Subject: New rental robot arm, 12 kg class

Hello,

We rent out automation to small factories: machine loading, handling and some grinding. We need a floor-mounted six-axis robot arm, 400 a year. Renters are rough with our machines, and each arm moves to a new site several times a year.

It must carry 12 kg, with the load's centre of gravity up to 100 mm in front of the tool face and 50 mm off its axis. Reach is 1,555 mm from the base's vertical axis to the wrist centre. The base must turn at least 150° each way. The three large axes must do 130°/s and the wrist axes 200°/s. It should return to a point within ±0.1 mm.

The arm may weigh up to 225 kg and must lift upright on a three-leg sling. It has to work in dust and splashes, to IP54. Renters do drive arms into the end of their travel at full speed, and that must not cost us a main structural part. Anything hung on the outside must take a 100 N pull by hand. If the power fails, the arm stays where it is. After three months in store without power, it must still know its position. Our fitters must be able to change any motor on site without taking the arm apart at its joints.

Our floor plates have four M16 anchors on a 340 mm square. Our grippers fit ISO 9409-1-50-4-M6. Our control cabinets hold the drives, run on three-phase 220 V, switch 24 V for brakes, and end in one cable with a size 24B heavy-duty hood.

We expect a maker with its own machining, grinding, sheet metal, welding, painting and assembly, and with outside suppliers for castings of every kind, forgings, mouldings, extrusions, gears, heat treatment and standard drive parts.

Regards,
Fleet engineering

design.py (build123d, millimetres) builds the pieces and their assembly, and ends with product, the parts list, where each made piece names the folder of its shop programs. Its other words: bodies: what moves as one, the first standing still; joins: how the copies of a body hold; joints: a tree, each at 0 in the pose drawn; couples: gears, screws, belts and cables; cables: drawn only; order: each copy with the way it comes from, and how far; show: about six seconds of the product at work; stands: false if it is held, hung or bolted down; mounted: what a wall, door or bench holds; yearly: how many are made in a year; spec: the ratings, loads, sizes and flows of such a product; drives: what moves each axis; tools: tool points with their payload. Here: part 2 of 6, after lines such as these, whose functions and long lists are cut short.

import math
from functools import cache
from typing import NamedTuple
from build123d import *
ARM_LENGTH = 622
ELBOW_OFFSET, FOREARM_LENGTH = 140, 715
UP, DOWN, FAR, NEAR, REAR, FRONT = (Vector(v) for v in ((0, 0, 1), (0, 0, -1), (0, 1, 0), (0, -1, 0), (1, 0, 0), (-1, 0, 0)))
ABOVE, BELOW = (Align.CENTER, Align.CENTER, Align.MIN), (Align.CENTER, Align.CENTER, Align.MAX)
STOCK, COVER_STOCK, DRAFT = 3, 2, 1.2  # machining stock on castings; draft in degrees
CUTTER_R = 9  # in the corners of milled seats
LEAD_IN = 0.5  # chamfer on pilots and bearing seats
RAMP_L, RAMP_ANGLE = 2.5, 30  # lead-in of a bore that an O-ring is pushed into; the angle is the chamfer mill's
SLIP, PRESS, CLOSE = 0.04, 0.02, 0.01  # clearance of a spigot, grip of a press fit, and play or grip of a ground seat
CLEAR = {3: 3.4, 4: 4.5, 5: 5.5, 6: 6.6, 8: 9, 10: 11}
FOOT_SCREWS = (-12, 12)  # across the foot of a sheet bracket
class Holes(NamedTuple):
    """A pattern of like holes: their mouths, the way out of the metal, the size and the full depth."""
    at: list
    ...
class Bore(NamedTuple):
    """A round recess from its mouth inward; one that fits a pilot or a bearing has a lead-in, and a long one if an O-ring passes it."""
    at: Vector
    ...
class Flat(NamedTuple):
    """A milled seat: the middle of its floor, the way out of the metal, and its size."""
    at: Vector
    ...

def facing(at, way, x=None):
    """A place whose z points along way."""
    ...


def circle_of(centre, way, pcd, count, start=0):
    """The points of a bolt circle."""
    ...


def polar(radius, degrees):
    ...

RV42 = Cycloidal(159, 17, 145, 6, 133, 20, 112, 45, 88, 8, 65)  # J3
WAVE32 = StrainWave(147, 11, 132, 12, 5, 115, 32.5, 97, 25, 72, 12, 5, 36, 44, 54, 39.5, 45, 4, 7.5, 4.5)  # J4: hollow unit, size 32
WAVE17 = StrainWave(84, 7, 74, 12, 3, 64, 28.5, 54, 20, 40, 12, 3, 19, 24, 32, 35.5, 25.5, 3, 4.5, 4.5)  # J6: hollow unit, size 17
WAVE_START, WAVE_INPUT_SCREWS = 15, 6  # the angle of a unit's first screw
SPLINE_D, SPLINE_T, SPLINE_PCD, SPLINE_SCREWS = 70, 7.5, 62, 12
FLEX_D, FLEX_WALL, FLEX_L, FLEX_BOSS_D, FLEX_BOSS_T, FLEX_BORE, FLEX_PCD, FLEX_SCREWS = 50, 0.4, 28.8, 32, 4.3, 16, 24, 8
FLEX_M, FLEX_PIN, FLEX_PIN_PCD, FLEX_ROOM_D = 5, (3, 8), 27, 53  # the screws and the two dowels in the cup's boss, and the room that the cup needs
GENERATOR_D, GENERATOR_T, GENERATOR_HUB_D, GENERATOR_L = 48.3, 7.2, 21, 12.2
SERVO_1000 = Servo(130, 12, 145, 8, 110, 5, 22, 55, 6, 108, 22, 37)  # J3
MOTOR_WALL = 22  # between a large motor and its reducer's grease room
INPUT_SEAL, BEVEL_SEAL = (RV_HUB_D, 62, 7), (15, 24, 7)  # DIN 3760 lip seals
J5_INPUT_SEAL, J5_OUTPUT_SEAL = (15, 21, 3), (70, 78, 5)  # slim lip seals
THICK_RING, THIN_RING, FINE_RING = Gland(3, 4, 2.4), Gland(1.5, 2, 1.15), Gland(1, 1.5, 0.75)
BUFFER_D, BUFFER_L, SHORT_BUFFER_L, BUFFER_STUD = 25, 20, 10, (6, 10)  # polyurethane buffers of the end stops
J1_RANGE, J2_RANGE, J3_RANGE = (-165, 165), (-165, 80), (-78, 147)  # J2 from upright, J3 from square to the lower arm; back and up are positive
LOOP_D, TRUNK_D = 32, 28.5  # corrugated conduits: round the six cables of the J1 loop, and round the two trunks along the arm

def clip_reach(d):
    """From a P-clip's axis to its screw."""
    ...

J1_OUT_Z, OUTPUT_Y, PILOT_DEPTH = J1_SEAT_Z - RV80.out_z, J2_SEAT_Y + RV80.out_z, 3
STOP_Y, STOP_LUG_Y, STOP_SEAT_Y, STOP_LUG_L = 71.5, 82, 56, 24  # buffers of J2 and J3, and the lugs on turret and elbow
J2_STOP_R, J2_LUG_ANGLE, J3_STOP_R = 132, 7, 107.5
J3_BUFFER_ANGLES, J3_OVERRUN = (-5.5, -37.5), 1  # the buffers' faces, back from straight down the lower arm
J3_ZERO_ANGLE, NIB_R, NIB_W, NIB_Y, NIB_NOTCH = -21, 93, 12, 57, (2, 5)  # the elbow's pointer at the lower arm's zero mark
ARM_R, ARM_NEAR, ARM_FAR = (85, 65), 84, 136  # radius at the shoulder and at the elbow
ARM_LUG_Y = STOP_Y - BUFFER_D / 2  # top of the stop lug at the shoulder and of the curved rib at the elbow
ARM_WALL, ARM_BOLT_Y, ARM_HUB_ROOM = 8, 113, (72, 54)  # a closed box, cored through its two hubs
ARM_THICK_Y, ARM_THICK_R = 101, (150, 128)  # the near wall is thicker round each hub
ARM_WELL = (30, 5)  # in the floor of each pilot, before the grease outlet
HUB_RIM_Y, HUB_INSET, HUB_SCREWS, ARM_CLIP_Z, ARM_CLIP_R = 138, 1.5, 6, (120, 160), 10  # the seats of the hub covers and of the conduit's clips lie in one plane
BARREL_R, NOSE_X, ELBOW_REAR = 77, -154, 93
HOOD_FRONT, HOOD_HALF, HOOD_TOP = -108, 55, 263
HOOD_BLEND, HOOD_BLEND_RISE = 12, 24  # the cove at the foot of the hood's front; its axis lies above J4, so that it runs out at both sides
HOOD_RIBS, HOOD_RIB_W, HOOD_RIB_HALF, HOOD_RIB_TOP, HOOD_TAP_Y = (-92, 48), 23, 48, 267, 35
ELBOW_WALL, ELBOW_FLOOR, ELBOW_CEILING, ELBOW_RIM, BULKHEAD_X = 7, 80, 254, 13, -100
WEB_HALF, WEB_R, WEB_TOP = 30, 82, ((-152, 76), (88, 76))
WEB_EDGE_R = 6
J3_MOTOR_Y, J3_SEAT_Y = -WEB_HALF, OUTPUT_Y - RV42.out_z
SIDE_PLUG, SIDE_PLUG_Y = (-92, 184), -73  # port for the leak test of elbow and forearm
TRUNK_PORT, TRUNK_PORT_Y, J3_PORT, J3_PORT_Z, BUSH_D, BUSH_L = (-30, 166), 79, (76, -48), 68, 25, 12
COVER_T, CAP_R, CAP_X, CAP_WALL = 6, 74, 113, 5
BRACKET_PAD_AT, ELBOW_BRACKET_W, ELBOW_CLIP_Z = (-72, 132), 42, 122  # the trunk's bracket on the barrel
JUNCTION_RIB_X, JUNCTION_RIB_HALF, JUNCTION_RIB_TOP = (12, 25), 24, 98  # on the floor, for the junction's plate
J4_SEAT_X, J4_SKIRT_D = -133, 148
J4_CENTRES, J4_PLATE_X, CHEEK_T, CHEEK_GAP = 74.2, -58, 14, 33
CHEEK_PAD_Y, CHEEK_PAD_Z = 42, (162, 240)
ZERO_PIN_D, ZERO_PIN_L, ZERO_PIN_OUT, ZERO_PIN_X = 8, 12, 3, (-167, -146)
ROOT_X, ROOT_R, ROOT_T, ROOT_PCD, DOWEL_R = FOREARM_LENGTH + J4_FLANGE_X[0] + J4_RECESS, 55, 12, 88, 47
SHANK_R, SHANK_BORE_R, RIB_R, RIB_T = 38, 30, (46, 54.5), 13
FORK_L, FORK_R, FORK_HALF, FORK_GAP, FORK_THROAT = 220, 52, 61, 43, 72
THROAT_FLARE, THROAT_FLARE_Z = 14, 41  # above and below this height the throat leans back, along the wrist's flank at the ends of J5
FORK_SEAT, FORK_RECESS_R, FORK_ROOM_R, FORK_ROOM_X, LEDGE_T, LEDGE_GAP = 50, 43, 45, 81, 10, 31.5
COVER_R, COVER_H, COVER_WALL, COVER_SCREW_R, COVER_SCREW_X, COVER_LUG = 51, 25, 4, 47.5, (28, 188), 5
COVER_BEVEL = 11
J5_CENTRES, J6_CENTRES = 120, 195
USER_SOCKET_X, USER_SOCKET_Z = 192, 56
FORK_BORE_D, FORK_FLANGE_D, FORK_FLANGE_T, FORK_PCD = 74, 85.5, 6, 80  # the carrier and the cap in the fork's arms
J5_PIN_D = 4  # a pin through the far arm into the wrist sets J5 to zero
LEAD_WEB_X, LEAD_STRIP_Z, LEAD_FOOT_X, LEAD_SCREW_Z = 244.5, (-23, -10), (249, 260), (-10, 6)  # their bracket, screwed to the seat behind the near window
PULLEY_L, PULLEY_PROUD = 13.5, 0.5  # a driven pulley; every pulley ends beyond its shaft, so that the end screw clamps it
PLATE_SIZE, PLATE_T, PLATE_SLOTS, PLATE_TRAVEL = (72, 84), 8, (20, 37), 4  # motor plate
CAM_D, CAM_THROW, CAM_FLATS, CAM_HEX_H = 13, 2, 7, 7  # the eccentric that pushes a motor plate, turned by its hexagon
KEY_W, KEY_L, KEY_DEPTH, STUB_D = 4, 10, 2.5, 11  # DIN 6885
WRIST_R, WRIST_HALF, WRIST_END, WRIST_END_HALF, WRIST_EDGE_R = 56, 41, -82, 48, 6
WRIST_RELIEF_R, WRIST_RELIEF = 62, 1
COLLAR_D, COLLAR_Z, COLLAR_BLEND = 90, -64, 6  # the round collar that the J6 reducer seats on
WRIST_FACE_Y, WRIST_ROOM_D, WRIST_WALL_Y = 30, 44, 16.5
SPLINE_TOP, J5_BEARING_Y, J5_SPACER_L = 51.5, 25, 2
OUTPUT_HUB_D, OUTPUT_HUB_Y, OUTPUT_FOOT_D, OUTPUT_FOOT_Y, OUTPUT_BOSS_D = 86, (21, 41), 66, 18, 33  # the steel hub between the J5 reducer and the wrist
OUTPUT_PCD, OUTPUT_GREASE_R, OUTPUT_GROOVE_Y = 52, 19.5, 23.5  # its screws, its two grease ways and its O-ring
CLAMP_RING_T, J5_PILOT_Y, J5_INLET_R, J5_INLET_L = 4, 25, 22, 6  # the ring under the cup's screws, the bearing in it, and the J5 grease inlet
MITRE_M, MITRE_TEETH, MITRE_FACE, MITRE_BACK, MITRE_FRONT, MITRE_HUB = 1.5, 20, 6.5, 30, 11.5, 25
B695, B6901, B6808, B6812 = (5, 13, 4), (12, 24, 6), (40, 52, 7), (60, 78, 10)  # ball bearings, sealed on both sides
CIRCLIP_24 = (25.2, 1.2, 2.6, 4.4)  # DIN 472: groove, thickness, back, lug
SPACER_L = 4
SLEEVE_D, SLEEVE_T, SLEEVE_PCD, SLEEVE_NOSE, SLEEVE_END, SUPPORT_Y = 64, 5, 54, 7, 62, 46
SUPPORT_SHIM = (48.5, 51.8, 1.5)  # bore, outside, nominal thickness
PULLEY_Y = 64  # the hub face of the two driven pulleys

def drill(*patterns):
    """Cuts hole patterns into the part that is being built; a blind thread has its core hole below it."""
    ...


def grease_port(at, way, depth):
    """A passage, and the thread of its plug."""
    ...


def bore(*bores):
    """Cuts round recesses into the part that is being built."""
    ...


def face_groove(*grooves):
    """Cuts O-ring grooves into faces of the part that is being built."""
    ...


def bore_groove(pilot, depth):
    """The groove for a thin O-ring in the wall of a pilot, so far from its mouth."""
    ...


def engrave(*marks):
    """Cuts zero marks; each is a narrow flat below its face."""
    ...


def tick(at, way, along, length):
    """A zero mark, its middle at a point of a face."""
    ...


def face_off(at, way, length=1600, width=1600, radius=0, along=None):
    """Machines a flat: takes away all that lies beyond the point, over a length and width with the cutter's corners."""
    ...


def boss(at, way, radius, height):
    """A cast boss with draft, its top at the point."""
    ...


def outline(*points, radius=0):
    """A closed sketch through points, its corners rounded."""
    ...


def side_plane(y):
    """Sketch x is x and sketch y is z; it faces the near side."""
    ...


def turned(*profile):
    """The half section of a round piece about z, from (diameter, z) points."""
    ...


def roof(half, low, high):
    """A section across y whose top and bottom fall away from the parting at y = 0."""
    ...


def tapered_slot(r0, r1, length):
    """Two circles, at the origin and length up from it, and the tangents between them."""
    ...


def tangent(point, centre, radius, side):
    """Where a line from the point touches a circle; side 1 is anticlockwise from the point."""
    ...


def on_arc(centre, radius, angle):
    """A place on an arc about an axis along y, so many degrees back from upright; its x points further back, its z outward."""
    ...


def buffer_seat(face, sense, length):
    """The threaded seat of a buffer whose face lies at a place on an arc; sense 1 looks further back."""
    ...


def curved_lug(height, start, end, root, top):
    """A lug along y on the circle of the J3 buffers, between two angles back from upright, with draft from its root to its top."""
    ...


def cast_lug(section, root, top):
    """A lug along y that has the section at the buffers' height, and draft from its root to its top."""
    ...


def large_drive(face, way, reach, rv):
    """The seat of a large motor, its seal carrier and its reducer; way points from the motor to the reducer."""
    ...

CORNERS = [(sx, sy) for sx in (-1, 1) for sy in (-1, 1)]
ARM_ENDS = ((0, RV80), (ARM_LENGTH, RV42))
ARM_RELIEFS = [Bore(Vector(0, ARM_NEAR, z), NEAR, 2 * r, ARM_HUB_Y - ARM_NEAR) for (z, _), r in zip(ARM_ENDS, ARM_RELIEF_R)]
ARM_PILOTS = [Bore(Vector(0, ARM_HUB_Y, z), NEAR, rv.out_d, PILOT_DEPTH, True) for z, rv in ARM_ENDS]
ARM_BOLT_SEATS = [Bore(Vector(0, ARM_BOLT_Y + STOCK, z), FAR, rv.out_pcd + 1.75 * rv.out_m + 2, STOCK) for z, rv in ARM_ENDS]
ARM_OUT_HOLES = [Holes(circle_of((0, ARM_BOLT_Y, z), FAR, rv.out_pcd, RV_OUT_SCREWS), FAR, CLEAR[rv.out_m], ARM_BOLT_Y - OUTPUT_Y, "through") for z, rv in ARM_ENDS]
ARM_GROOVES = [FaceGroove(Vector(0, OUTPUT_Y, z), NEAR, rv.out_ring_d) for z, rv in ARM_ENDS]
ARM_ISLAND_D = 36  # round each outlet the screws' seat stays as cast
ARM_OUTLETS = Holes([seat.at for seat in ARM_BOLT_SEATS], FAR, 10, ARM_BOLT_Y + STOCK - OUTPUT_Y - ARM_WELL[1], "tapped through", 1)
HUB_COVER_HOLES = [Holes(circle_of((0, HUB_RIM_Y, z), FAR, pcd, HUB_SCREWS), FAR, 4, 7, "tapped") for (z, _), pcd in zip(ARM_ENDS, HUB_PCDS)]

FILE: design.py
ARM_CLIP_HOLES = Holes([Vector(clip_reach(TRUNK_D), HUB_RIM_Y, z) for z in ARM_CLIP_Z], FAR, 6, HUB_RIM_Y - ARM_FAR + ARM_WALL, "tapped through")
ON_J3 = Vector(0, STOP_Y, ARM_LENGTH)
J3_BUFFER_LENGTHS = (BUFFER_L, SHORT_BUFFER_L)  # even squeezed flat, the short one stops the forearm before a belt cover reaches the shoulder
J3_BUFFER_HOLES = [buffer_seat(on_arc(ON_J3, J3_STOP_R, 180 - angle), sense, length) for angle, sense, length in zip(J3_BUFFER_ANGLES, (-1, 1), J3_BUFFER_LENGTHS)]
J3_STOP_SEATS = [Flat(h.at[0] + h.way * CUTTER_R + FAR * (ARM_NEAR - STOP_Y), NEAR, 2 * CUTTER_R, 50, 0, h.way) for h in J3_BUFFER_HOLES]
J3_MARK = on_arc(ON_J3 + FAR * (ARM_LUG_Y - STOP_Y), J3_STOP_R, 180 - J3_ZERO_ANGLE).position
ARM_TICKS = [tick(Vector(0, ARM_LUG_Y, J2_STOP_R), NEAR, UP, BUFFER_D + 2), tick(J3_MARK, NEAR, Vector(J3_MARK.X, 0, J3_MARK.Z - ARM_LENGTH).normalized(), BUFFER_D + 2)]
ARM_PARTING = ARM_NEAR + 18
J2_LUG_CORNERS = [polar(J2_STOP_R + out * BUFFER_D / 2, 90 + side * J2_LUG_ANGLE) for out, side in ((-1, -1), (1, -1), (1, 1), (-1, 1))]


@cache
def arm_skin():
    section = side_plane(ARM_PARTING) * tapered_slot(*ARM_R, ARM_LENGTH)
    rib = [180 - angle + sense * math.degrees((length - COVER_STOCK) / J3_STOP_R) for angle, sense, length in zip(J3_BUFFER_ANGLES, (1, -1), J3_BUFFER_LENGTHS)]
    with BuildPart() as arm:
        extrude(section, amount=ARM_PARTING - ARM_NEAR, dir=NEAR, taper=DRAFT)
        fillet(arm.edges().group_by(Axis.Y)[0], 5)
        extrude(section, amount=ARM_FAR - ARM_PARTING, dir=FAR, taper=DRAFT)
        for (z, _), radius in zip(ARM_ENDS, ARM_R):  # the rims of the hub covers
            with Locations(facing((0, ARM_FAR, z), FAR)):
                Cone(radius - HUB_INSET + 0.2, radius - HUB_INSET, HUB_RIM_Y + STOCK - ARM_FAR, align=ABOVE)
        for p in ARM_CLIP_HOLES.at:
            boss(p + FAR * STOCK, FAR, ARM_CLIP_R, HUB_RIM_Y + STOCK - ARM_FAR + 1)
        cast_lug(outline(*J2_LUG_CORNERS, radius=2), ARM_NEAR + 1, ARM_LUG_Y - COVER_STOCK)
        curved_lug(ARM_LENGTH, *rib, ARM_NEAR + 1, ARM_LUG_Y - COVER_STOCK)
        with Locations(*[facing((0, ARM_NEAR, z), NEAR) for z, _ in ARM_ENDS]):
            Cone(ARM_WELL[0] / 2, ARM_WELL[0] / 2 + 2, OUTPUT_Y + ARM_WELL[1] - ARM_NEAR, align=BELOW, mode=Mode.SUBTRACT)
    return arm.part


@cache
def arm_room():
    """The hollow of the box and the rooms of the two hubs, which carry its core."""
    near, far, floor, reach = ARM_NEAR + ARM_WALL, ARM_FAR - ARM_WALL, ARM_BOLT_Y + STOCK, 35
    with BuildPart() as room:
        extrude(side_plane(near) * tapered_slot(ARM_R[0] - ARM_WALL - 1, ARM_R[1] - ARM_WALL - 1, ARM_LENGTH), amount=far - near, dir=FAR)
        fillet(room.edges().filter_by(Plane.XZ), 5)
        for (z, _), seat, thick, way in zip(ARM_ENDS, ARM_BOLT_SEATS, ARM_THICK_R, (DOWN, UP)):
            face_off((0, ARM_FAR - 30, z), way, 400, 400)
            with Locations(facing((0, ARM_NEAR, z), FAR)):
                Cone(thick + 2 * (ARM_THICK_Y - ARM_NEAR), thick, ARM_THICK_Y - ARM_NEAR, align=ABOVE, mode=Mode.SUBTRACT)
                Cylinder(seat.d / 2 + 12, floor - ARM_NEAR, align=ABOVE, mode=Mode.SUBTRACT)
        for (z, _), radius in zip(ARM_ENDS, ARM_HUB_ROOM):
            revolve(facing((0, 0, z), FAR) * turned((0, floor), (2 * radius, floor), (2 * radius, HUB_RIM_Y + STOCK), (2 * radius - 8, HUB_RIM_Y + reach), (0, HUB_RIM_Y + reach)), axis=Axis((0, 0, z), FAR))
    return room.part


def make_lower_arm():
    with BuildPart() as arm:
        add(arm_skin())
        add(arm_room(), mode=Mode.SUBTRACT)
        face_off((0, ARM_LUG_Y, 0), NEAR)
        face_off((0, HUB_RIM_Y, 0), FAR)
        for seat in ARM_BOLT_SEATS:
            with BuildSketch(Plane(facing(seat.at, FAR))):
                Circle(seat.d / 2)
                Circle(ARM_ISLAND_D / 2, mode=Mode.SUBTRACT)
            extrude(amount=-seat.depth, mode=Mode.SUBTRACT)
        for flat in J3_STOP_SEATS:
            face_off(*flat)
        bore(*ARM_RELIEFS, *ARM_PILOTS)
        face_groove(*ARM_GROOVES)
        engrave(*ARM_TICKS)
        drill(*ARM_OUT_HOLES, ARM_OUTLETS, ARM_CLIP_HOLES, *HUB_COVER_HOLES, *J3_BUFFER_HOLES)
    return arm.part


# ================================================================ elbow
def on_j4(x):
    return Vector(x, 0, ELBOW_OFFSET)


def hood_section(inset=0.0, top=HOOD_TOP, radius=10):
    """The barrel with the hood above it, seen along the forearm."""
    corner = (HOOD_HALF - inset + (HOOD_TOP - top) / 6, top)
    y, z = tangent(corner, (0, ELBOW_OFFSET), BARREL_R - inset, -1)
    with BuildSketch() as section:
        with BuildLine():
            ThreePointArc((y, z), (0, ELBOW_OFFSET - BARREL_R + inset), (-y, z))
            Polyline((-y, z), (-corner[0], top), corner, (y, z))
        make_face()
        fillet(section.vertices().group_by(Axis.Y)[-1], radius)
    return section.sketch


J3_DRIVE = large_drive(Vector(0, J3_MOTOR_Y, 0), FAR, J3_SEAT_Y - J3_MOTOR_Y, RV42)
J3_INLET = Holes([FAR * 12 + REAR * WEB_R], REAR, 10, WEB_R - RV42.body_d / 2 + 1, "tapped through", 1)
J3_LAND = (-180 - J3_RANGE[0] + J3_OVERRUN - J3_BUFFER_ANGLES[1], 180 - J3_RANGE[1] - J3_OVERRUN - J3_BUFFER_ANGLES[0])  # its two ends meet the buffers
NIB = on_arc(Vector(), NIB_R, 180 - J3_ZERO_ANGLE)
NIB_SLOT = Flat(NIB.position + FAR * (NIB_Y - NIB_NOTCH[1]), FAR, 2 * (NIB_R - WEB_R) + 2, NIB_NOTCH[0], 0, NIB.position.normalized())
J4_SKIRT = Bore(on_j4(NOSE_X), FRONT, J4_SKIRT_D, J4_SEAT_X - NOSE_X, True)
J4_PILOT = Bore(on_j4(J4_SEAT_X), FRONT, WAVE32.body_d, BULKHEAD_X - J4_SEAT_X, True)
J4_GROOVE = bore_groove(J4_PILOT, 20)
J4_CASE_HOLES = Holes(circle_of(on_j4(J4_SEAT_X), FRONT, WAVE32.case_pcd, WAVE32.case_n, WAVE_START), FRONT, WAVE32.case_m, 12, "tapped")
J4_MOTOR_AT = facing(Vector(J4_PLATE_X + PLATE_T, 0, ELBOW_OFFSET + J4_CENTRES), FRONT, DOWN)
J4_PLATE_HOLES = Holes([Vector(J4_PLATE_X, sy * PLATE_SLOTS[1], ELBOW_OFFSET + J4_CENTRES + sz * PLATE_SLOTS[0]) for sy, sz in CORNERS], REAR, 4, CHEEK_T, "tapped through")
CAM_AT, CAM_SIDE = (PLATE_SIZE[0] + CAM_D) / 2, PLATE_SLOTS[1] - 1  # a cam's screw, from its motor's axis
J4_CAM_HOLE = Holes([Vector(J4_PLATE_X, -CAM_SIDE - CAM_THROW, ELBOW_OFFSET + J4_CENTRES - CAM_AT)], REAR, 4, CHEEK_T, "tapped through")
JUNCTION_PLATE_HOLES = Holes([Vector(JUNCTION_RIB_X[1], y, JUNCTION_RIB_TOP - 8) for y in FOOT_SCREWS], REAR, 5, JUNCTION_RIB_X[1] - JUNCTION_RIB_X[0], "tapped through")
ELBOW_BRACKET_HOLES = Holes([Vector(BRACKET_PAD_AT[0], TRUNK_PORT_Y, BRACKET_PAD_AT[1] + z) for z in FOOT_SCREWS], FAR, 6, 13, "tapped through")
ELBOW_BRACKET_SEAT = Flat(Vector(BRACKET_PAD_AT[0], TRUNK_PORT_Y, BRACKET_PAD_AT[1]), FAR, 36, 60)
CAP_SCREW_R = BARREL_R - 6.5
ELBOW_COVER_SCREWS = [(y, ELBOW_OFFSET + z) for y, z in (polar(CAP_SCREW_R, a) for a in (0, 180, 250, 290))] + [(s * y, z) for y, z in ((57, 212), (40, HOOD_TOP - 6.5)) for s in (-1, 1)]
ELBOW_COVER_HOLES = Holes([Vector(ELBOW_REAR, y, z) for y, z in ELBOW_COVER_SCREWS], REAR, 4, 9, "tapped")
HOOD_HOLES = Holes([Vector(x, s * HOOD_TAP_Y, HOOD_RIB_TOP) for x in HOOD_RIBS for s in (-1, 1)], UP, 6, 7, "tapped")  # for the user's fittings
SIDE_PLUG_HOLE = Holes([Vector(SIDE_PLUG[0], SIDE_PLUG_Y, SIDE_PLUG[1])], NEAR, 10, 16, "tapped through", 1)
TRUNK_HOLE = Holes([Vector(TRUNK_PORT[0], TRUNK_PORT_Y, TRUNK_PORT[1])], FAR, BUSH_D, 16, "through")
J3_CABLE_HOLE = Holes([Vector(*J3_PORT, J3_PORT_Z - 1)], DOWN, BUSH_D, 54, "through")
NOSE_PEG = Bore(Vector(ZERO_PIN_X[1], -BARREL_R - ZERO_PIN_OUT, ELBOW_OFFSET), NEAR, ZERO_PIN_D, ZERO_PIN_OUT)  # milled from the solid


@cache
def elbow_skin():
    """Parted on y = 0."""
    rear, nose, slope = ELBOW_REAR + 2, NOSE_X - 2, math.tan(math.radians(DRAFT))
    foot = ELBOW_OFFSET + 10
    with BuildSketch() as cove:
        with Locations((BARREL_R - HOOD_BLEND_RISE + HOOD_BLEND - 0.3, HOOD_FRONT + 1 - HOOD_BLEND)):
            Rectangle(HOOD_BLEND + 2, HOOD_BLEND + 2, align=(Align.MAX, Align.MIN))
            Circle(HOOD_BLEND, mode=Mode.SUBTRACT)
    with BuildSketch() as section:
        with BuildLine():
            Polyline((BARREL_R - 0.9, foot), (HOOD_HALF, HOOD_TOP - 0.5), (0, HOOD_TOP - 0.5 + HOOD_HALF * slope), (0, foot), close=True)
        make_face()
        fillet(section.vertices().filter_by(lambda v: abs(v.X - HOOD_HALF) < 0.1), 10)
    with BuildPart() as hood:
        extrude(Plane.YZ.offset(HOOD_FRONT - 5) * section.sketch, amount=rear - HOOD_FRONT + 10, dir=REAR)
        extrude(Plane.XY.rotated((0, 0, -90)) * roof(BARREL_R, HOOD_FRONT + 1, rear + 10), amount=2 * HOOD_TOP, dir=UP, mode=Mode.INTERSECT)
        fillet(hood.edges().filter_by(lambda e: e.bounding_box().max.X < HOOD_FRONT + 2 and e.center().Z > foot + 1 and e.center().Y > 1), 7)
        mirror(about=Plane.XZ)
    low = [tangent(p, (0, 0), WEB_R - 0.5, s) for p, s in zip(WEB_TOP, (1, -1))]
    with BuildPart() as skin:
        with Locations(facing(on_j4(nose - 5), REAR)):
            Cylinder(BARREL_R, rear - nose + 10, align=ABOVE)
        add(hood.part)
        extrude(Plane.XY.rotated((0, 0, -90)) * roof(BARREL_R + 1, nose, rear), amount=2 * HOOD_TOP, dir=UP, mode=Mode.INTERSECT)
        revolve(facing(on_j4(0) + UP * HOOD_BLEND_RISE, REAR, DOWN) * (Plane.XZ * cove.sketch), axis=Axis(on_j4(0) + UP * HOOD_BLEND_RISE, REAR))
        section = side_plane(0) * outline(WEB_TOP[0], low[0], low[1], WEB_TOP[1], (WEB_TOP[1][0], 95), (WEB_TOP[0][0], 95))
        with BuildPart() as web:
            extrude(section, amount=WEB_HALF + STOCK, dir=NEAR, taper=DRAFT)
            extrude(section, amount=WEB_HALF, dir=FAR, taper=DRAFT)
            fillet(web.edges().filter_by(lambda e: abs(e.center().Y) > WEB_HALF - 0.1 and e.center().X < -WEB_R and e.center().Z < 90), WEB_EDGE_R)
        near, far = J3_MOTOR_Y - STOCK, J3_SEAT_Y + STOCK
        revolve(facing((0, 0, 0), FAR) * turned((0, near), (2 * (WEB_R + near * slope), near), (2 * WEB_R, 0), (2 * (WEB_R - far * slope), far), (0, far)), axis=Axis.Y)
        fillet(skin.edges().filter_by(GeomType.CIRCLE).filter_by(lambda e: (e.arc_center - FAR * WEB_HALF).length < 0.01), 3)
        for x in HOOD_RIBS:
            with BuildSketch(side_plane(0)):
                with Locations((x, HOOD_RIB_TOP + STOCK)):
                    RectangleRounded(HOOD_RIB_W, 16, 2, align=(Align.CENTER, Align.MAX))
            extrude(amount=HOOD_RIB_HALF, both=True, taper=DRAFT)
        curved_lug(0, *J3_LAND, WEB_HALF - 2, STOP_LUG_Y)
        with BuildSketch(Plane(facing(NIB.position, FAR, NIB_SLOT.along))):
            RectangleRounded(NIB_R - WEB_R + 8, NIB_W, 2, align=(Align.MAX, Align.CENTER))
        extrude(amount=NIB_Y, taper=DRAFT)
        with BuildSketch(side_plane(TRUNK_PORT_Y + COVER_STOCK)):  # pad of the trunk's bracket
            with Locations(BRACKET_PAD_AT):
                RectangleRounded(24, ELBOW_BRACKET_W - 2, 6)
        extrude(amount=12, dir=NEAR, taper=-2 * DRAFT)
        boss(NOSE_PEG.at + NEAR * COVER_STOCK, NEAR, ZERO_PIN_D / 2 + 2, ZERO_PIN_OUT + COVER_STOCK + 2)
        boss(SIDE_PLUG_HOLE.at[0], NEAR, 11, 10)
        boss(TRUNK_HOLE.at[0], FAR, 18, 12)
        with BuildSketch(side_plane(0)):  # seat of the J3 cable bush
            with Locations((J3_PORT[0], J3_PORT_Z - 1)):
                RectangleRounded(36, 34, 4, align=(Align.CENTER, Align.MIN))
        extrude(amount=19 - J3_PORT[1], taper=DRAFT)
    return skin.part


@cache
def elbow_rooms():
    """The room of the J4 drive and the J3 bores, as cast."""
    reach, rim = 40, ELBOW_REAR - 14
    with BuildPart() as room:
        extrude(Plane.YZ.offset(BULKHEAD_X) * hood_section(ELBOW_WALL + 0.5, ELBOW_CEILING, 5), amount=rim - BULKHEAD_X, dir=REAR)
        fillet(room.edges().filter_by(Plane.YZ), 3)
        extrude(Plane.YZ.offset(rim) * hood_section(ELBOW_RIM, HOOD_TOP - ELBOW_RIM), amount=14 + reach, dir=REAR)
        face_off((0, 0, ELBOW_FLOOR), DOWN)
        with Locations(*[(J4_PLATE_X - 2, s * (CHEEK_GAP + 25), ELBOW_OFFSET + 12) for s in (-1, 1)]):  # the cheeks that carry the motor plate, and their pads
            Box(CHEEK_T - 2, 50, HOOD_TOP, align=(Align.MAX, Align.CENTER, Align.MIN), mode=Mode.SUBTRACT)
        with BuildSketch(Plane.YZ.offset(J4_PLATE_X)):
            with Locations(*[(s * (CHEEK_GAP + CHEEK_PAD_Y) / 2, sum(CHEEK_PAD_Z) / 2) for s in (-1, 1)]):
                RectangleRounded(CHEEK_PAD_Y - CHEEK_GAP, CHEEK_PAD_Z[1] - CHEEK_PAD_Z[0], 4)
        extrude(amount=2, both=True, mode=Mode.SUBTRACT)
        with Locations((JUNCTION_RIB_X[0], 0, JUNCTION_RIB_TOP)):
            Box(JUNCTION_RIB_X[1] - JUNCTION_RIB_X[0], 2 * JUNCTION_RIB_HALF, 30, align=(Align.MIN, Align.CENTER, Align.MAX), mode=Mode.SUBTRACT)
        skirt, pilot = J4_SKIRT.d - 2 * STOCK, J4_PILOT.d - 2 * STOCK
        revolve(facing(on_j4(0), REAR) * turned((0, NOSE_X - reach), (skirt, NOSE_X - reach), (skirt, J4_SEAT_X - STOCK), (pilot, J4_SEAT_X - STOCK), (pilot, BULKHEAD_X + 1), (0, BULKHEAD_X + 1)), axis=Axis(on_j4(0), REAR))
        extrude(side_plane(0) * outline((-112, 45), (-92, 16), (-72, 45), (-72, 90), (-96, 90), (-96, 62), (-120, 62), radius=4), amount=WEB_HALF - 10, both=True)
    pilot, throat, floor = RV42.body_d - 2 * STOCK, SERVO_1000.pilot_d - 2 * STOCK, J3_MOTOR_Y + MOTOR_WALL + STOCK
    with BuildPart() as drive:
        revolve(facing((0, 0, 0), FAR) * turned((0, J3_MOTOR_Y - reach), (throat - 3, J3_MOTOR_Y - reach), (throat, floor), (pilot, floor), (pilot, J3_SEAT_Y), (pilot - 3, J3_SEAT_Y + reach), (0, J3_SEAT_Y + reach)), axis=Axis.Y)
    return room.part, drive.part


J3_MOTOR_EDGE = SERVO_1000.frame / 2 + 1.5
J3_MOTOR_SEAT = Flat(Vector(J3_MOTOR_EDGE - 115, J3_MOTOR_Y, J3_MOTOR_EDGE - 80), NEAR, 230, 160)
J3_CASE_SEAT = Bore(Vector(0, J3_SEAT_Y + 20, 0), FAR, 2 * WEB_R, 20)


def make_elbow_housing():
    with BuildPart() as elbow:
        add(elbow_skin())
        add(elbow_rooms(), mode=Mode.SUBTRACT)
        face_off(on_j4(NOSE_X), FRONT)
        face_off(on_j4(ELBOW_REAR), REAR)
        face_off((J4_PLATE_X, 0, sum(CHEEK_PAD_Z) / 2), REAR, 2 * CHEEK_PAD_Y + 1, CHEEK_PAD_Z[1] - CHEEK_PAD_Z[0] + 1)
        face_off((0, 0, HOOD_RIB_TOP), UP)
        for flat in (J3_MOTOR_SEAT, ELBOW_BRACKET_SEAT, NIB_SLOT):
            face_off(*flat)
        face_off(NOSE_PEG.at, NEAR, 20, 20)
        with BuildSketch(Plane(facing(NOSE_PEG.at, NEAR))):
            Circle(NOSE_PEG.d + 4)
            Circle(NOSE_PEG.d / 2, mode=Mode.SUBTRACT)
        extrude(amount=-NOSE_PEG.depth, mode=Mode.SUBTRACT)
        bore(J3_CASE_SEAT, J3_DRIVE["pilot"], J3_DRIVE["throat"], J4_SKIRT, J4_PILOT, J4_GROOVE)
        face_groove(J3_DRIVE["groove"])
        drill(J3_DRIVE["case"], J3_DRIVE["carrier"], J3_DRIVE["motor"], J3_INLET, J4_CASE_HOLES, J4_PLATE_HOLES, J4_CAM_HOLE, JUNCTION_PLATE_HOLES, ELBOW_BRACKET_HOLES, ELBOW_COVER_HOLES, HOOD_HOLES,
              SIDE_PLUG_HOLE, TRUNK_HOLE, J3_CABLE_HOLE)
    return elbow.part


# ================================================================ forearm
ROOT_POINTS = [p for k, p in enumerate(circle_of((ROOT_X, 0, 0), REAR, ROOT_PCD, 16)) if k % 4]  # three between each two ribs
ROOT_HOLES = Holes(ROOT_POINTS, REAR, CLEAR[5], ROOT_T, "through")
DOWEL_D = 6
ROOT_DOWELS = Holes(circle_of((ROOT_X, 0, 0), REAR, 2 * DOWEL_R, 2), REAR, DOWEL_D + SLIP / 2, 9, "reamed")
J5_PIN_HOLE = Holes([Vector(0, FORK_HALF, COVER_SCREW_R)], FAR, J5_PIN_D, FORK_HALF - FORK_GAP, "reamed through")
COVER_SCREWS = [(-COVER_SCREW_R, 0), (FORK_L + COVER_SCREW_R, 0)] + [(x, s * COVER_SCREW_R) for x in COVER_SCREW_X for s in (-1, 1)]
USER_HOLE = Holes([Vector(USER_SOCKET_X, 0, USER_SOCKET_Z)], UP, 16, USER_SOCKET_Z - FORK_ROOM_R + 1, "tapped through", 1.5)

LEAD_BRACKET_HOLES = Holes([Vector(sum(LEAD_FOOT_X) / 2, -FORK_SEAT, z) for z in LEAD_SCREW_Z], NEAR, 4, LEDGE_T, "tapped through")


def fork_side(way, centres):
    """The holes in one side of the fork: its bore, the belt motor's plate and cam, and the cover."""
    seat = way * FORK_SEAT
    return dict(
        pilot=Bore(seat, way, FORK_BORE_D, FORK_SEAT - FORK_GAP, True),
        case=Holes(circle_of(seat, way, FORK_PCD, SPLINE_SCREWS if way == FAR else 6), way, 3, FORK_SEAT - FORK_GAP, "tapped through"),
        plate=Holes([seat + Vector(centres + sx * PLATE_SLOTS[0], 0, sz * PLATE_SLOTS[1]) for sx, sz in CORNERS], way, 4, LEDGE_T, "tapped through"),
        cam=Holes([seat + Vector(centres - CAM_AT, 0, CAM_SIDE)], way, 4, LEDGE_T + 2, "tapped"),
        cover=Holes([way * FORK_HALF + Vector(x, 0, z) for x, z in COVER_SCREWS], way, 4, 8, "tapped"))


J5_SIDE, J6_SIDE = fork_side(FAR, J5_CENTRES), fork_side(NEAR, J6_CENTRES)


def fork_slot(radius):
    """The long round outline of the fork and its covers."""
    with BuildSketch() as slot:
        with Locations((FORK_L / 2, 0)):
            SlotCenterToCenter(FORK_L, 2 * radius)
    return slot.sketch


def shank_section(rib_r):
    """The forearm's tube with its four ribs."""
    with BuildSketch() as section:
        Circle(SHANK_R)
        with PolarLocations(0, 4):
            add(outline((20, -RIB_T / 2 - 1), (rib_r, 0.8 - RIB_T / 2), (rib_r, RIB_T / 2 - 0.8), (20, RIB_T / 2 + 1)))
        fillet(section.vertices().filter_by(lambda v: math.hypot(v.X, v.Y) > rib_r - 0.1), 4)
        fillet(section.vertices().filter_by(lambda v: abs(math.hypot(v.X, v.Y) - SHANK_R) < 0.01 and min(abs(v.X), abs(v.Y)) > 1), 2)
    return section.sketch


@cache
def forearm_skin():
    """Parted on y = 0."""
    half, root = FORK_HALF + 2, ROOT_X - ROOT_T
    with BuildPart() as skin:
        extrude(side_plane(0) * fork_slot(FORK_R + FORK_HALF * math.tan(math.radians(DRAFT))), amount=half, both=True, taper=DRAFT)
        loft([Plane.YZ.offset(FORK_L + 10) * shank_section(RIB_R[0]), Plane.YZ.offset(root + 1) * shank_section(RIB_R[1])], ruled=True)
        with BuildPart():
            with Locations(facing((root, 0, 0), REAR)):
                Cylinder(ROOT_R, ROOT_T + 10, align=ABOVE)
            extrude(Plane.XY.rotated((0, 0, -90)) * roof(ROOT_R + 1, root - 5, ROOT_X + 2), amount=ROOT_R + 1, both=True, mode=Mode.INTERSECT)
        with Locations((USER_SOCKET_X, 0, USER_SOCKET_Z + 2)):
            Cylinder(13, 10, align=BELOW)
        for way in (NEAR, FAR):
            extrude(side_plane(way.Y * half) * fork_slot(FORK_RECESS_R - 2), amount=half - FORK_SEAT - 2, dir=-way, taper=3, mode=Mode.SUBTRACT)
    return skin.part


@cache
def forearm_rooms():
    """The gap of the fork; and the motor room with its windows and the tube's bore."""
    reach = 30
    with BuildPart() as room:
        with BuildSketch(side_plane(0)) as section:
            add(fork_slot(FORK_ROOM_R))
            with Locations((FORK_ROOM_X, 0)):
                Rectangle(200, 200, align=(Align.MAX, Align.CENTER), mode=Mode.SUBTRACT)
            fillet(section.vertices().group_by(Axis.X)[0], 5)
        extrude(amount=FORK_SEAT - LEDGE_T, both=True)
        fillet(room.edges().filter_by(Plane.XZ), 2)
        with BuildSketch(side_plane(0)):
            with Locations((FORK_ROOM_X + 3, 0)):
                RectangleRounded(FORK_L + 25 - FORK_ROOM_X, 2 * LEDGE_GAP, 6, align=(Align.MIN, Align.CENTER))
        extrude(amount=FORK_HALF + reach, both=True)
        with Locations(facing((FORK_L, 0, 0), REAR)):
            Cylinder(SHANK_BORE_R, ROOT_X + reach - FORK_L, align=ABOVE)
    with BuildPart() as gap:
        with BuildSketch() as plan:
            with Locations((FORK_THROAT, 0)):
                Rectangle(FORK_THROAT + FORK_R + reach, 2 * FORK_GAP, align=(Align.MAX, Align.CENTER))
            fillet(plan.vertices().group_by(Axis.X)[-1], 3)
        extrude(amount=THROAT_FLARE_Z, both=True)
        rise, lean = polar(1, THROAT_FLARE)
        for way in (UP, DOWN):
            extrude(Pos(way * THROAT_FLARE_Z) * plan.sketch, amount=(FORK_R + reach - THROAT_FLARE_Z) / rise, dir=way * rise + REAR * lean)
    return room.part, gap.part


def make_forearm():
    with BuildPart() as forearm:
        add(forearm_skin())
        add(forearm_rooms(), mode=Mode.SUBTRACT)
        face_off((ROOT_X, 0, 0), REAR)
        face_off(USER_HOLE.at[0], UP, 40, 40)
        for side in (J5_SIDE, J6_SIDE):
            way = side["pilot"].way
            face_off(way * FORK_HALF, way)
            extrude(side_plane(way.Y * FORK_SEAT) * fork_slot(FORK_RECESS_R), amount=FORK_HALF - FORK_SEAT, dir=way, mode=Mode.SUBTRACT)
            bore(side["pilot"])
            drill(side["case"], side["plate"], side["cam"], side["cover"])
        drill(ROOT_HOLES, ROOT_DOWELS, USER_HOLE, J5_PIN_HOLE, LEAD_BRACKET_HOLES)
        bore(*[Bore(p, REAR, ROOT_DOWELS.d, 1, True) for p in ROOT_DOWELS.at])
    return forearm.part


# ================================================================ covers
FOREARM_COVER_HOLES = Holes([Vector(x, y, COVER_LUG) for x, y in COVER_SCREWS], UP, CLEAR[4], COVER_LUG, "through")
NOTCH_D = 9
FOREARM_COVER_NOTCHES = Holes([Vector(x, y, COVER_H) for x, y in COVER_SCREWS], UP, NOTCH_D, COVER_H - COVER_LUG)


@cache
def forearm_cover_skin():
    """Its rim lies on z = 0."""
    with BuildPart() as skin:
        extrude(Plane.XY.offset(-COVER_STOCK) * fork_slot(COVER_R + 0.1), amount=COVER_H + COVER_STOCK, taper=3)
        chamfer(skin.edges().group_by(Axis.Z)[-1], COVER_BEVEL)
        fillet(skin.edges().filter_by(Plane.XY).filter_by(lambda e: e.center().Z > 0), 5)
    return skin.part


@cache
def forearm_cover_room():
    """The room for the belt, between the bosses of the screws."""
    with BuildPart() as room:
        extrude(Plane.XY.offset(-COVER_STOCK) * fork_slot(COVER_R - COVER_WALL - 0.5), amount=COVER_H - COVER_WALL + COVER_STOCK, taper=3)
        chamfer(room.edges().group_by(Axis.Z)[-1], COVER_BEVEL - 2)
        with Locations(*[(x, y, -COVER_STOCK) for x, y in COVER_SCREWS]):
            Cone(6.5, 7.3, COVER_H, align=ABOVE, mode=Mode.SUBTRACT)
    return room.part


def make_forearm_cover():
    with BuildPart() as cover:
        add(forearm_cover_skin())
        add(forearm_cover_room(), mode=Mode.SUBTRACT)
        face_off((0, 0, 0), DOWN)
        drill(FOREARM_COVER_NOTCHES, FOREARM_COVER_HOLES)
    return cover.part


ELBOW_COVER_THROUGH = Holes([Vector(ELBOW_REAR + COVER_T - 1, y, z) for y, z in ELBOW_COVER_SCREWS], REAR, CLEAR[4], COVER_T - 1, "through")
ELBOW_COVER_NOTCHES = Holes([Vector(CAP_X, y, z) for y, z in ELBOW_COVER_SCREWS], REAR, NOTCH_D, CAP_X - ELBOW_COVER_THROUGH.at[0].X)


@cache
def elbow_cover_skin():
    back = ELBOW_REAR - COVER_STOCK
    with BuildPart() as skin:
        extrude(Plane.YZ.offset(back) * hood_section(0.2), amount=COVER_T + COVER_STOCK, dir=REAR, taper=3)
        with BuildPart() as cap:
            with Locations(facing(on_j4(back + 4), REAR)):
                Cone(CAP_R, CAP_R - 1, CAP_X - back - 4, align=ABOVE)
            fillet(cap.edges().group_by(Axis.X)[-1], 6)
        fillet(skin.edges().filter_by(GeomType.CIRCLE).filter_by(lambda e: abs(e.radius - CAP_R) < 0.5 and e.center().X < ELBOW_REAR + COVER_T + 1), 2)
    return skin.part


@cache
def elbow_cover_room():
    """The room for the loops of the leads."""
    back = ELBOW_REAR - COVER_STOCK
    with BuildPart() as room:
        with Locations(facing(on_j4(back), REAR)):
            Cone(BARREL_R - ELBOW_RIM, BARREL_R - ELBOW_RIM - 1.5, CAP_X - CAP_WALL - back, align=ABOVE)
        fillet(room.edges().group_by(Axis.X)[-1], 4)
    return room.part


def make_elbow_cover():
    with BuildPart() as cover:
        add(elbow_cover_skin())
        add(elbow_cover_room(), mode=Mode.SUBTRACT)
        face_off(on_j4(ELBOW_REAR), FRONT)
        drill(ELBOW_COVER_NOTCHES, ELBOW_COVER_THROUGH)
    return cover.part


# ================================================================ wrist
def on_j6(z):
    return Vector(0, 0, z)


OUTPUT_PILOT = Bore(FAR * (WRIST_HALF - WRIST_RELIEF), FAR, OUTPUT_HUB_D, WRIST_HALF - WRIST_RELIEF - OUTPUT_HUB_Y[0] + 0.5, True, True)
OUTPUT_SEAT = Bore(FAR * (OUTPUT_HUB_Y[0] - 0.5), FAR, OUTPUT_FOOT_D + 1, OUTPUT_HUB_Y[0] - 0.5 - OUTPUT_FOOT_Y)
OUTPUT_HOLES = Holes([p for p in circle_of(FAR * OUTPUT_FOOT_Y, FAR, OUTPUT_PCD, 12, 15) if p.Z > -0.45 * OUTPUT_PCD], FAR, 4, 10.5, "tapped")  # none over the pinion's throat
WRIST_PIN_HOLE = Holes([OUTPUT_PILOT.at + FRONT * COVER_SCREW_R], FAR, J5_PIN_D, 8, "reamed")
SLEEVE_RECESS = Bore(NEAR * (WRIST_HALF - WRIST_RELIEF), NEAR, SLEEVE_D + 2, WRIST_HALF - WRIST_RELIEF - WRIST_FACE_Y)
GEAR_ROOM = Bore(NEAR * WRIST_FACE_Y, NEAR, WRIST_ROOM_D, WRIST_FACE_Y + OUTPUT_FOOT_Y, True, True)
SLEEVE_HOLES = Holes(circle_of(NEAR * WRIST_FACE_Y, NEAR, SLEEVE_PCD, 4, 45), NEAR, 4, 9, "tapped")
WRIST_RELIEFS = [Bore(way * WRIST_HALF, way, 2 * WRIST_RELIEF_R, WRIST_RELIEF) for way in (NEAR, FAR)]
J6_PILOT = Bore(on_j6(WRIST_END), DOWN, WAVE17.body_d, WAVE17.pilot_l + 1, True)
J6_GROOVE = bore_groove(J6_PILOT, 4)
J6_RELIEF = Bore(on_j6(WRIST_END + 12), DOWN, WAVE17.body_d + 5, J6_PILOT.depth - 12)  # leads the grease round the reducer to its outlet
PINION_ROOM = Bore(on_j6(WRIST_END + J6_PILOT.depth), DOWN, 38, 16.5)
PINION_THROAT = Bore(PINION_ROOM.at + UP * PINION_ROOM.depth, DOWN, 32.6, 24)
J6_CASE_HOLES = Holes(circle_of(on_j6(WRIST_END), DOWN, WAVE17.case_pcd, WAVE17.case_n, WAVE_START), DOWN, 3, 7, "tapped")
WRIST_INLET = grease_port(REAR * WRIST_R, REAR, WRIST_R - WRIST_ROOM_D / 2 + 1)  # into the room of the mitre gears
WRIST_OUTLET = grease_port(Vector(-WRIST_END_HALF - 2.5, 0, COLLAR_Z), FRONT, WRIST_END_HALF + 3.5 - J6_RELIEF.d / 2)
NOSE_TICK = tick(Vector(-WRIST_END_HALF + 2, 0, WRIST_END), DOWN, REAR, 6)
CIRCLIP_PLAY = 0.1


def wrist_outline():
    """The barrel round J5 and the nose that carries J6, seen from the side."""
    x, z = tangent((WRIST_END_HALF, WRIST_END), (0, 0), WRIST_R, 1)
    with BuildSketch() as sketch:
        with BuildLine():
            ThreePointArc((x, z), (0, WRIST_R), (-x, z))
            Polyline((-x, z), (-WRIST_END_HALF, WRIST_END), (WRIST_END_HALF, WRIST_END), (x, z))
        make_face()
    return sketch.sketch


def make_wrist_housing():
    with BuildPart() as wrist:
        extrude(side_plane(0) * wrist_outline(), amount=WRIST_HALF, both=True)
        fillet(wrist.edges().filter_by(lambda e: abs(e.center().Y) > WRIST_HALF - 0.1 and e.center().Z > WRIST_END + 1), WRIST_EDGE_R)
        with Locations(on_j6(WRIST_END)):
            Cylinder(COLLAR_D / 2, COLLAR_Z - WRIST_END, align=ABOVE)
        fillet(wrist.edges(Select.NEW).filter_by(Axis.Z), COLLAR_BLEND)
        bore(*WRIST_RELIEFS, OUTPUT_PILOT, OUTPUT_SEAT, SLEEVE_RECESS, GEAR_ROOM, J6_PILOT, J6_GROOVE, J6_RELIEF, PINION_ROOM, PINION_THROAT)
        engrave(NOSE_TICK)
        drill(OUTPUT_HOLES, WRIST_PIN_HOLE, SLEEVE_HOLES, J6_CASE_HOLES, *WRIST_INLET, *WRIST_OUTLET)
    return wrist.part


# The round pieces: their profiles are (diameter, z) points.
def revolved(profile):
    revolve(turned(*profile), axis=Axis.Z)


def o_ring_groove(d, z, gland=THICK_RING):
    """Cuts the groove of an O-ring into a spigot."""
    root, half = d - 2 * gland.depth, gland.width / 2
    revolve(turned((root, z - half), (d + 2, z - half), (d + 2, z + half), (root, z + half)), axis=Axis.Z, mode=Mode.SUBTRACT)


def keyway(z, d=STUB_D):
    """Cuts a shaft's keyway toward +x, centred at z."""
    with BuildSketch(Plane.YZ.offset(d / 2 - KEY_DEPTH)) as slot:
        with Locations((0, z)):
            SlotOverall(KEY_L, KEY_W, rotation=90)
    extrude(slot.sketch, amount=KEY_DEPTH + 1, mode=Mode.SUBTRACT)


def hub_keyway(bore_d, width):
    """Cuts a hub's keyway right through, toward +x."""
    Box(keyway_reach(bore_d, width), width, 400, align=(Align.MIN, Align.CENTER, Align.CENTER), mode=Mode.SUBTRACT)


def keyway_reach(bore_d, width):
    return bore_d / 2 + {4: 1.8, 5: 2.3, 6: 2.8}[width]


C = LEAD_IN
STUB = STUB_D - SLIP / 2

# z runs outward along J5, from the wrist centre.
SLEEVE_GROOVE_Z = WRIST_FACE_Y - RAMP_L - THIN_RING.width
SLEEVE_BEARING = (MITRE_BACK + SPACER_L, PULLEY_Y - SPACER_L)
SLEEVE_OUTSIDE = [(WRIST_ROOM_D - SLIP - 2 * C, WRIST_FACE_Y - SLEEVE_NOSE), (WRIST_ROOM_D - SLIP, WRIST_FACE_Y - SLEEVE_NOSE + C), (WRIST_ROOM_D - SLIP, WRIST_FACE_Y), (SLEEVE_D, WRIST_FACE_Y),
                  (SLEEVE_D, WRIST_FACE_Y + SLEEVE_T), (B6808[0] + 3.5, WRIST_FACE_Y + SLEEVE_T), (B6808[0] + 3.5, SUPPORT_Y), (B6808[0] + PRESS / 2, SUPPORT_Y),
                  (B6808[0] + PRESS / 2, SLEEVE_END - C), (B6808[0] - 2 * C, SLEEVE_END)]
SLEEVE_INSIDE = [(28, WRIST_FACE_Y - SLEEVE_NOSE), (28, WRIST_FACE_Y + 0.5), (B6901[1] + 2 * C, WRIST_FACE_Y + 0.5), (B6901[1], WRIST_FACE_Y + 0.5 + C), (B6901[1], SLEEVE_BEARING[1]), (21, SLEEVE_BEARING[1]), (21, SLEEVE_END)]
SLEEVE_THROUGH = Holes(circle_of((0, 0, WRIST_FACE_Y + SLEEVE_T), UP, SLEEVE_PCD, 4, 45), UP, CLEAR[4], SLEEVE_T, "through")


def make_bevel_sleeve():
    with BuildPart() as sleeve:
        revolved(SLEEVE_OUTSIDE + SLEEVE_INSIDE[::-1])
        with Locations((0, 0, SLEEVE_BEARING[0])):  # groove of the circlip
            Cylinder(CIRCLIP_24[0] / 2, CIRCLIP_24[1] + CIRCLIP_PLAY, align=BELOW, mode=Mode.SUBTRACT)
        o_ring_groove(WRIST_ROOM_D, SLEEVE_GROOVE_Z, THIN_RING)
        drill(SLEEVE_THROUGH)
    return sleeve.part


# The wrist lies between its two bearings. The outer ring slides in this cap, against a shim that is ground to the gap measured on each wrist, less 0.02.
CAP_LOW, CAP_TOP, SHIM_Y = FORK_GAP + 1, FORK_SEAT + FORK_FLANGE_T, SUPPORT_Y + B6808[2]
SUPPORT_OUTSIDE = [(FORK_BORE_D - SLIP / 2 - 2 * C, CAP_LOW), (FORK_BORE_D - SLIP / 2, CAP_LOW + C), (FORK_BORE_D - SLIP / 2, FORK_SEAT), (FORK_FLANGE_D, FORK_SEAT), (FORK_FLANGE_D, CAP_TOP)]
SUPPORT_INSIDE = [(B6808[1] + 2 * C, CAP_LOW), (B6808[1] + CLOSE, CAP_LOW + C), (B6808[1] + CLOSE, SHIM_Y + SUPPORT_SHIM[2]), (SUPPORT_SHIM[0], SHIM_Y + SUPPORT_SHIM[2]), (SUPPORT_SHIM[0], CAP_TOP)]
SUPPORT_THROUGH = Holes(circle_of((0, 0, CAP_TOP), UP, FORK_PCD, 6), UP, CLEAR[3], FORK_FLANGE_T, "through")


def make_support_cap():
    with BuildPart() as cap:
        revolved(SUPPORT_OUTSIDE + SUPPORT_INSIDE[::-1])
        drill(SUPPORT_THROUGH)
    return cap.part


def make_support_shim():
    return plain_ring(*SUPPORT_SHIM)


# The J5 reducer is centred on steel alone: the hub holds the cup and the wrist bearing's outer ring, the carrier its inner ring and the circular spline.
FLEX_Y, HUB_FLOOR_Y = SPLINE_TOP - FLEX_L, J5_BEARING_Y - 0.5
FLEX_TOP, OUTPUT_SPIGOT = FLEX_Y + FLEX_BOSS_T, OUTPUT_HUB_D - SLIP / 2
OUTPUT_OUTSIDE = [(OUTPUT_BOSS_D, WRIST_WALL_Y), (OUTPUT_BOSS_D, OUTPUT_FOOT_Y), (OUTPUT_FOOT_D, OUTPUT_FOOT_Y), (OUTPUT_FOOT_D, OUTPUT_HUB_Y[0]), (OUTPUT_SPIGOT - 2 * C, OUTPUT_HUB_Y[0]), (OUTPUT_SPIGOT, OUTPUT_HUB_Y[0] + C),
                  (OUTPUT_SPIGOT, OUTPUT_HUB_Y[1])]
OUTPUT_BORES = [Bore(UP * OUTPUT_HUB_Y[1], UP, B6812[1] - PRESS, OUTPUT_HUB_Y[1] - J5_BEARING_Y, True), Bore(UP * J5_BEARING_Y, UP, B6812[1] - 5, J5_BEARING_Y - HUB_FLOOR_Y),
                Bore(UP * HUB_FLOOR_Y, UP, FLEX_BOSS_D, HUB_FLOOR_Y - FLEX_Y, True)]
OUTPUT_SINKS = Holes([Vector(p.X, -p.Z, HUB_FLOOR_Y) for p in OUTPUT_HOLES.at], UP, 8, HUB_FLOOR_Y - OUTPUT_HUB_Y[0])
OUTPUT_THROUGH = Holes(OUTPUT_SINKS.at, UP, CLEAR[4], HUB_FLOOR_Y - OUTPUT_FOOT_Y, "through")
OUTPUT_GREASE_WAYS = Holes(circle_of(UP * HUB_FLOOR_Y, UP, 2 * OUTPUT_GREASE_R, 2), UP, 4, HUB_FLOOR_Y - OUTPUT_FOOT_Y, "through")  # into the mitre gears' room, and so to its plugs
FLEX_HOLES = Holes(circle_of(UP * FLEX_Y, UP, FLEX_PCD, FLEX_SCREWS, 180 / FLEX_SCREWS), UP, FLEX_M, FLEX_Y - WRIST_WALL_Y, "tapped through")
FLEX_PIN_HOLES = Holes(circle_of(UP * FLEX_Y, UP, FLEX_PIN_PCD, 2, 90), UP, FLEX_PIN[0] - PRESS, FLEX_PIN[1] / 2, "reamed")


def make_j5_output_hub():
    with BuildPart() as hub:
        revolved([(0, WRIST_WALL_Y), *OUTPUT_OUTSIDE, (0, OUTPUT_HUB_Y[1])])
        bore(*OUTPUT_BORES)
        o_ring_groove(OUTPUT_HUB_D, OUTPUT_GROOVE_Y, THIN_RING)
        drill(OUTPUT_SINKS, OUTPUT_THROUGH, OUTPUT_GREASE_WAYS, FLEX_HOLES, FLEX_PIN_HOLES)
    return hub.part


# The cup's screws bear on this ring. The input shaft's pilot bearing floats in its bore, which has no shoulder.
CLAMP_TOP, CLAMP_NOSE, CLAMP_SPIGOT = FLEX_TOP + CLAMP_RING_T, FLEX_Y + 0.5, FLEX_BORE - CLOSE
CLAMP_OUTSIDE = [(CLAMP_SPIGOT - 0.6, CLAMP_NOSE), (CLAMP_SPIGOT, CLAMP_NOSE + 0.3), (CLAMP_SPIGOT, FLEX_TOP), (FLEX_BOSS_D - 1, FLEX_TOP), (FLEX_BOSS_D, FLEX_TOP + C), (FLEX_BOSS_D, CLAMP_TOP)]
CLAMP_BORE = Bore(UP * CLAMP_TOP, UP, B695[1] + CLOSE, CLAMP_TOP - CLAMP_NOSE, True)
CLAMP_THROUGH = Holes([Vector(p.X, p.Y, CLAMP_TOP) for p in FLEX_HOLES.at], UP, CLEAR[FLEX_M], CLAMP_RING_T, "through")


def make_j5_clamp_ring():
    with BuildPart() as ring:
        revolved([(0, CLAMP_NOSE), *CLAMP_OUTSIDE, (0, CLAMP_TOP)])
        bore(CLAMP_BORE)
        drill(CLAMP_THROUGH)
    return ring.part


# The circular spline is clamped in the carrier's pilot by the cover, with an O-ring on each of its faces. The cover's bearing alone locates the input shaft.
SPLINE_LOW, CARRIER_SHOULDER, INPUT_BEARING_Y = SPLINE_TOP - SPLINE_T, J5_BEARING_Y + B6812[2], PULLEY_Y - J5_SPACER_L - B6901[2]
SPLINE_RING_D, J5_CARRIER_NOSE, J5_CARRIER_SEAT = FLEX_ROOM_D + 2 * FINE_RING.width, J5_BEARING_Y + 1, B6812[0] - CLOSE  # g5: the standing inner ring slides on by hand
J5_CARRIER_OUTSIDE = [(J5_CARRIER_SEAT - 2 * C, J5_CARRIER_NOSE), (J5_CARRIER_SEAT, J5_CARRIER_NOSE + C), (J5_CARRIER_SEAT, CARRIER_SHOULDER), (B6812[0] + 6, CARRIER_SHOULDER), (J5_OUTPUT_SEAL[0], CARRIER_SHOULDER + 1.5),
                      (J5_OUTPUT_SEAL[0], FORK_GAP - 1), (FORK_BORE_D - SLIP / 2 - 2 * C, FORK_GAP - 1), (FORK_BORE_D - SLIP / 2, FORK_GAP - 1 + C), *SUPPORT_OUTSIDE[2:]]
J5_CARRIER_BORES = [Bore(UP * CAP_TOP, UP, SPLINE_D, CAP_TOP - SPLINE_LOW, True), Bore(UP * SPLINE_LOW, UP, SPLINE_RING_D, FINE_RING.depth),
                    Bore(UP * (SPLINE_LOW - FINE_RING.depth), UP, FLEX_ROOM_D, SPLINE_LOW - FINE_RING.depth - J5_CARRIER_NOSE)]
J5_CARRIER_THREADS = Holes(circle_of((0, 0, SPLINE_LOW), UP, SPLINE_PCD, SPLINE_SCREWS, WAVE_START), UP, 3, 5, "tapped")
J5_CARRIER_THROUGH = SUPPORT_THROUGH._replace(at=circle_of((0, 0, CAP_TOP), UP, FORK_PCD, SPLINE_SCREWS))
J5_COVER_TOP, J5_SEAL_Y, J5_COVER_SPIGOT = PULLEY_Y + 0.5, INPUT_BEARING_Y - J5_INPUT_SEAL[2], SPLINE_D - CLOSE
J5_COVER_OUTSIDE = [(J5_COVER_SPIGOT - 2 * C, SPLINE_TOP), (J5_COVER_SPIGOT, SPLINE_TOP + C), (J5_COVER_SPIGOT, CAP_TOP), (55, CAP_TOP), (55, J5_SEAL_Y + J5_INLET_L), (32, J5_SEAL_Y + J5_INLET_L), (32, J5_COVER_TOP)]
J5_COVER_BORES = [Bore(UP * J5_COVER_TOP, UP, B6901[1], J5_COVER_TOP - INPUT_BEARING_Y, True), Bore(UP * INPUT_BEARING_Y, UP, J5_INPUT_SEAL[1], J5_INPUT_SEAL[2])]
J5_COVER_RECESSES = [Bore(UP * SPLINE_TOP, DOWN, SPLINE_RING_D, FINE_RING.depth), Bore(UP * (SPLINE_TOP + FINE_RING.depth), DOWN, FLEX_ROOM_D, J5_SEAL_Y - SPLINE_TOP - FINE_RING.depth)]
J5_CIRCLIP_Y = INPUT_BEARING_Y + B6901[2]
J5_INLET = Holes([Vector(-J5_INLET_R, 0, J5_SEAL_Y + J5_INLET_L)], UP, 6, J5_INLET_L, "tapped through")  # for the grease nipple, which is reached with the belt in place
SPLINE_THROUGH = Holes([Vector(p.X, p.Y, CAP_TOP) for p in J5_CARRIER_THREADS.at], UP, CLEAR[3], CAP_TOP - SPLINE_TOP, "through")


def make_j5_bearing_carrier():
    with BuildPart() as carrier:
        revolved([(0, J5_CARRIER_NOSE), *J5_CARRIER_OUTSIDE, (0, CAP_TOP)])
        bore(*J5_CARRIER_BORES)
        drill(J5_CARRIER_THREADS, J5_CARRIER_THROUGH)
    return carrier.part


def make_j5_input_cover():
    with BuildPart() as cover:
        revolved([(0, SPLINE_TOP), *J5_COVER_OUTSIDE, (0, J5_COVER_TOP)])
        bore(*J5_COVER_BORES, *J5_COVER_RECESSES)
        with Locations((0, 0, J5_CIRCLIP_Y)):  # groove of the circlip
            Cylinder(CIRCLIP_24[0] / 2, CIRCLIP_24[1] + CIRCLIP_PLAY, align=ABOVE, mode=Mode.SUBTRACT)
        drill(SPLINE_THROUGH, J5_INLET)
    return cover.part


SHAFT_TIP, BEVEL_SHAFT_END = MITRE_FRONT + 0.5, PULLEY_Y + PULLEY_L - PULLEY_PROUD
BEVEL_COLLAR = (SLEEVE_BEARING[0] + B6901[2], SLEEVE_BEARING[1] - B6901[2])
TRACK_HRC, TRACK_SKIN, SEAL_RAMP = 52, 1, 1  # the collars of both fast shafts are induction hardened and ground for their lip seals, which go on over a ramp
BEVEL_SHAFT = [(STUB - 2 * C, SHAFT_TIP), (STUB, SHAFT_TIP + C), (STUB, MITRE_BACK + 0.5), (B6901[0] - 0.6, MITRE_BACK + 0.5), (B6901[0], MITRE_BACK + 1), (B6901[0], BEVEL_COLLAR[0]),
               (BEVEL_SEAL[0] - SEAL_RAMP, BEVEL_COLLAR[0]), (BEVEL_SEAL[0], BEVEL_COLLAR[0] + SEAL_RAMP), (BEVEL_SEAL[0], BEVEL_COLLAR[1]),
               (B6901[0], BEVEL_COLLAR[1]), (B6901[0], PULLEY_Y - 1), (B6901[0] - 0.6, PULLEY_Y - 0.5), (STUB, PULLEY_Y - 0.5), (STUB, BEVEL_SHAFT_END - C), (STUB - 2 * C, BEVEL_SHAFT_END)]
GEAR_KEY_Z, PULLEY_KEY_Z = MITRE_BACK - 7, 7  # the second from the pulley's hub face
BEVEL_KEYS, PINION_KEYS, J5_KEYS = (GEAR_KEY_Z, PULLEY_Y + PULLEY_KEY_Z), (GEAR_KEY_Z,), (SPLINE_TOP - GENERATOR_L / 2 - 1, PULLEY_Y + PULLEY_KEY_Z)
J5_SHAFT_TIP, J5_JOURNAL, J5_JOURNAL_D = J5_PILOT_Y, J5_PILOT_Y + B695[2], B695[0] + CLOSE / 2  # k5
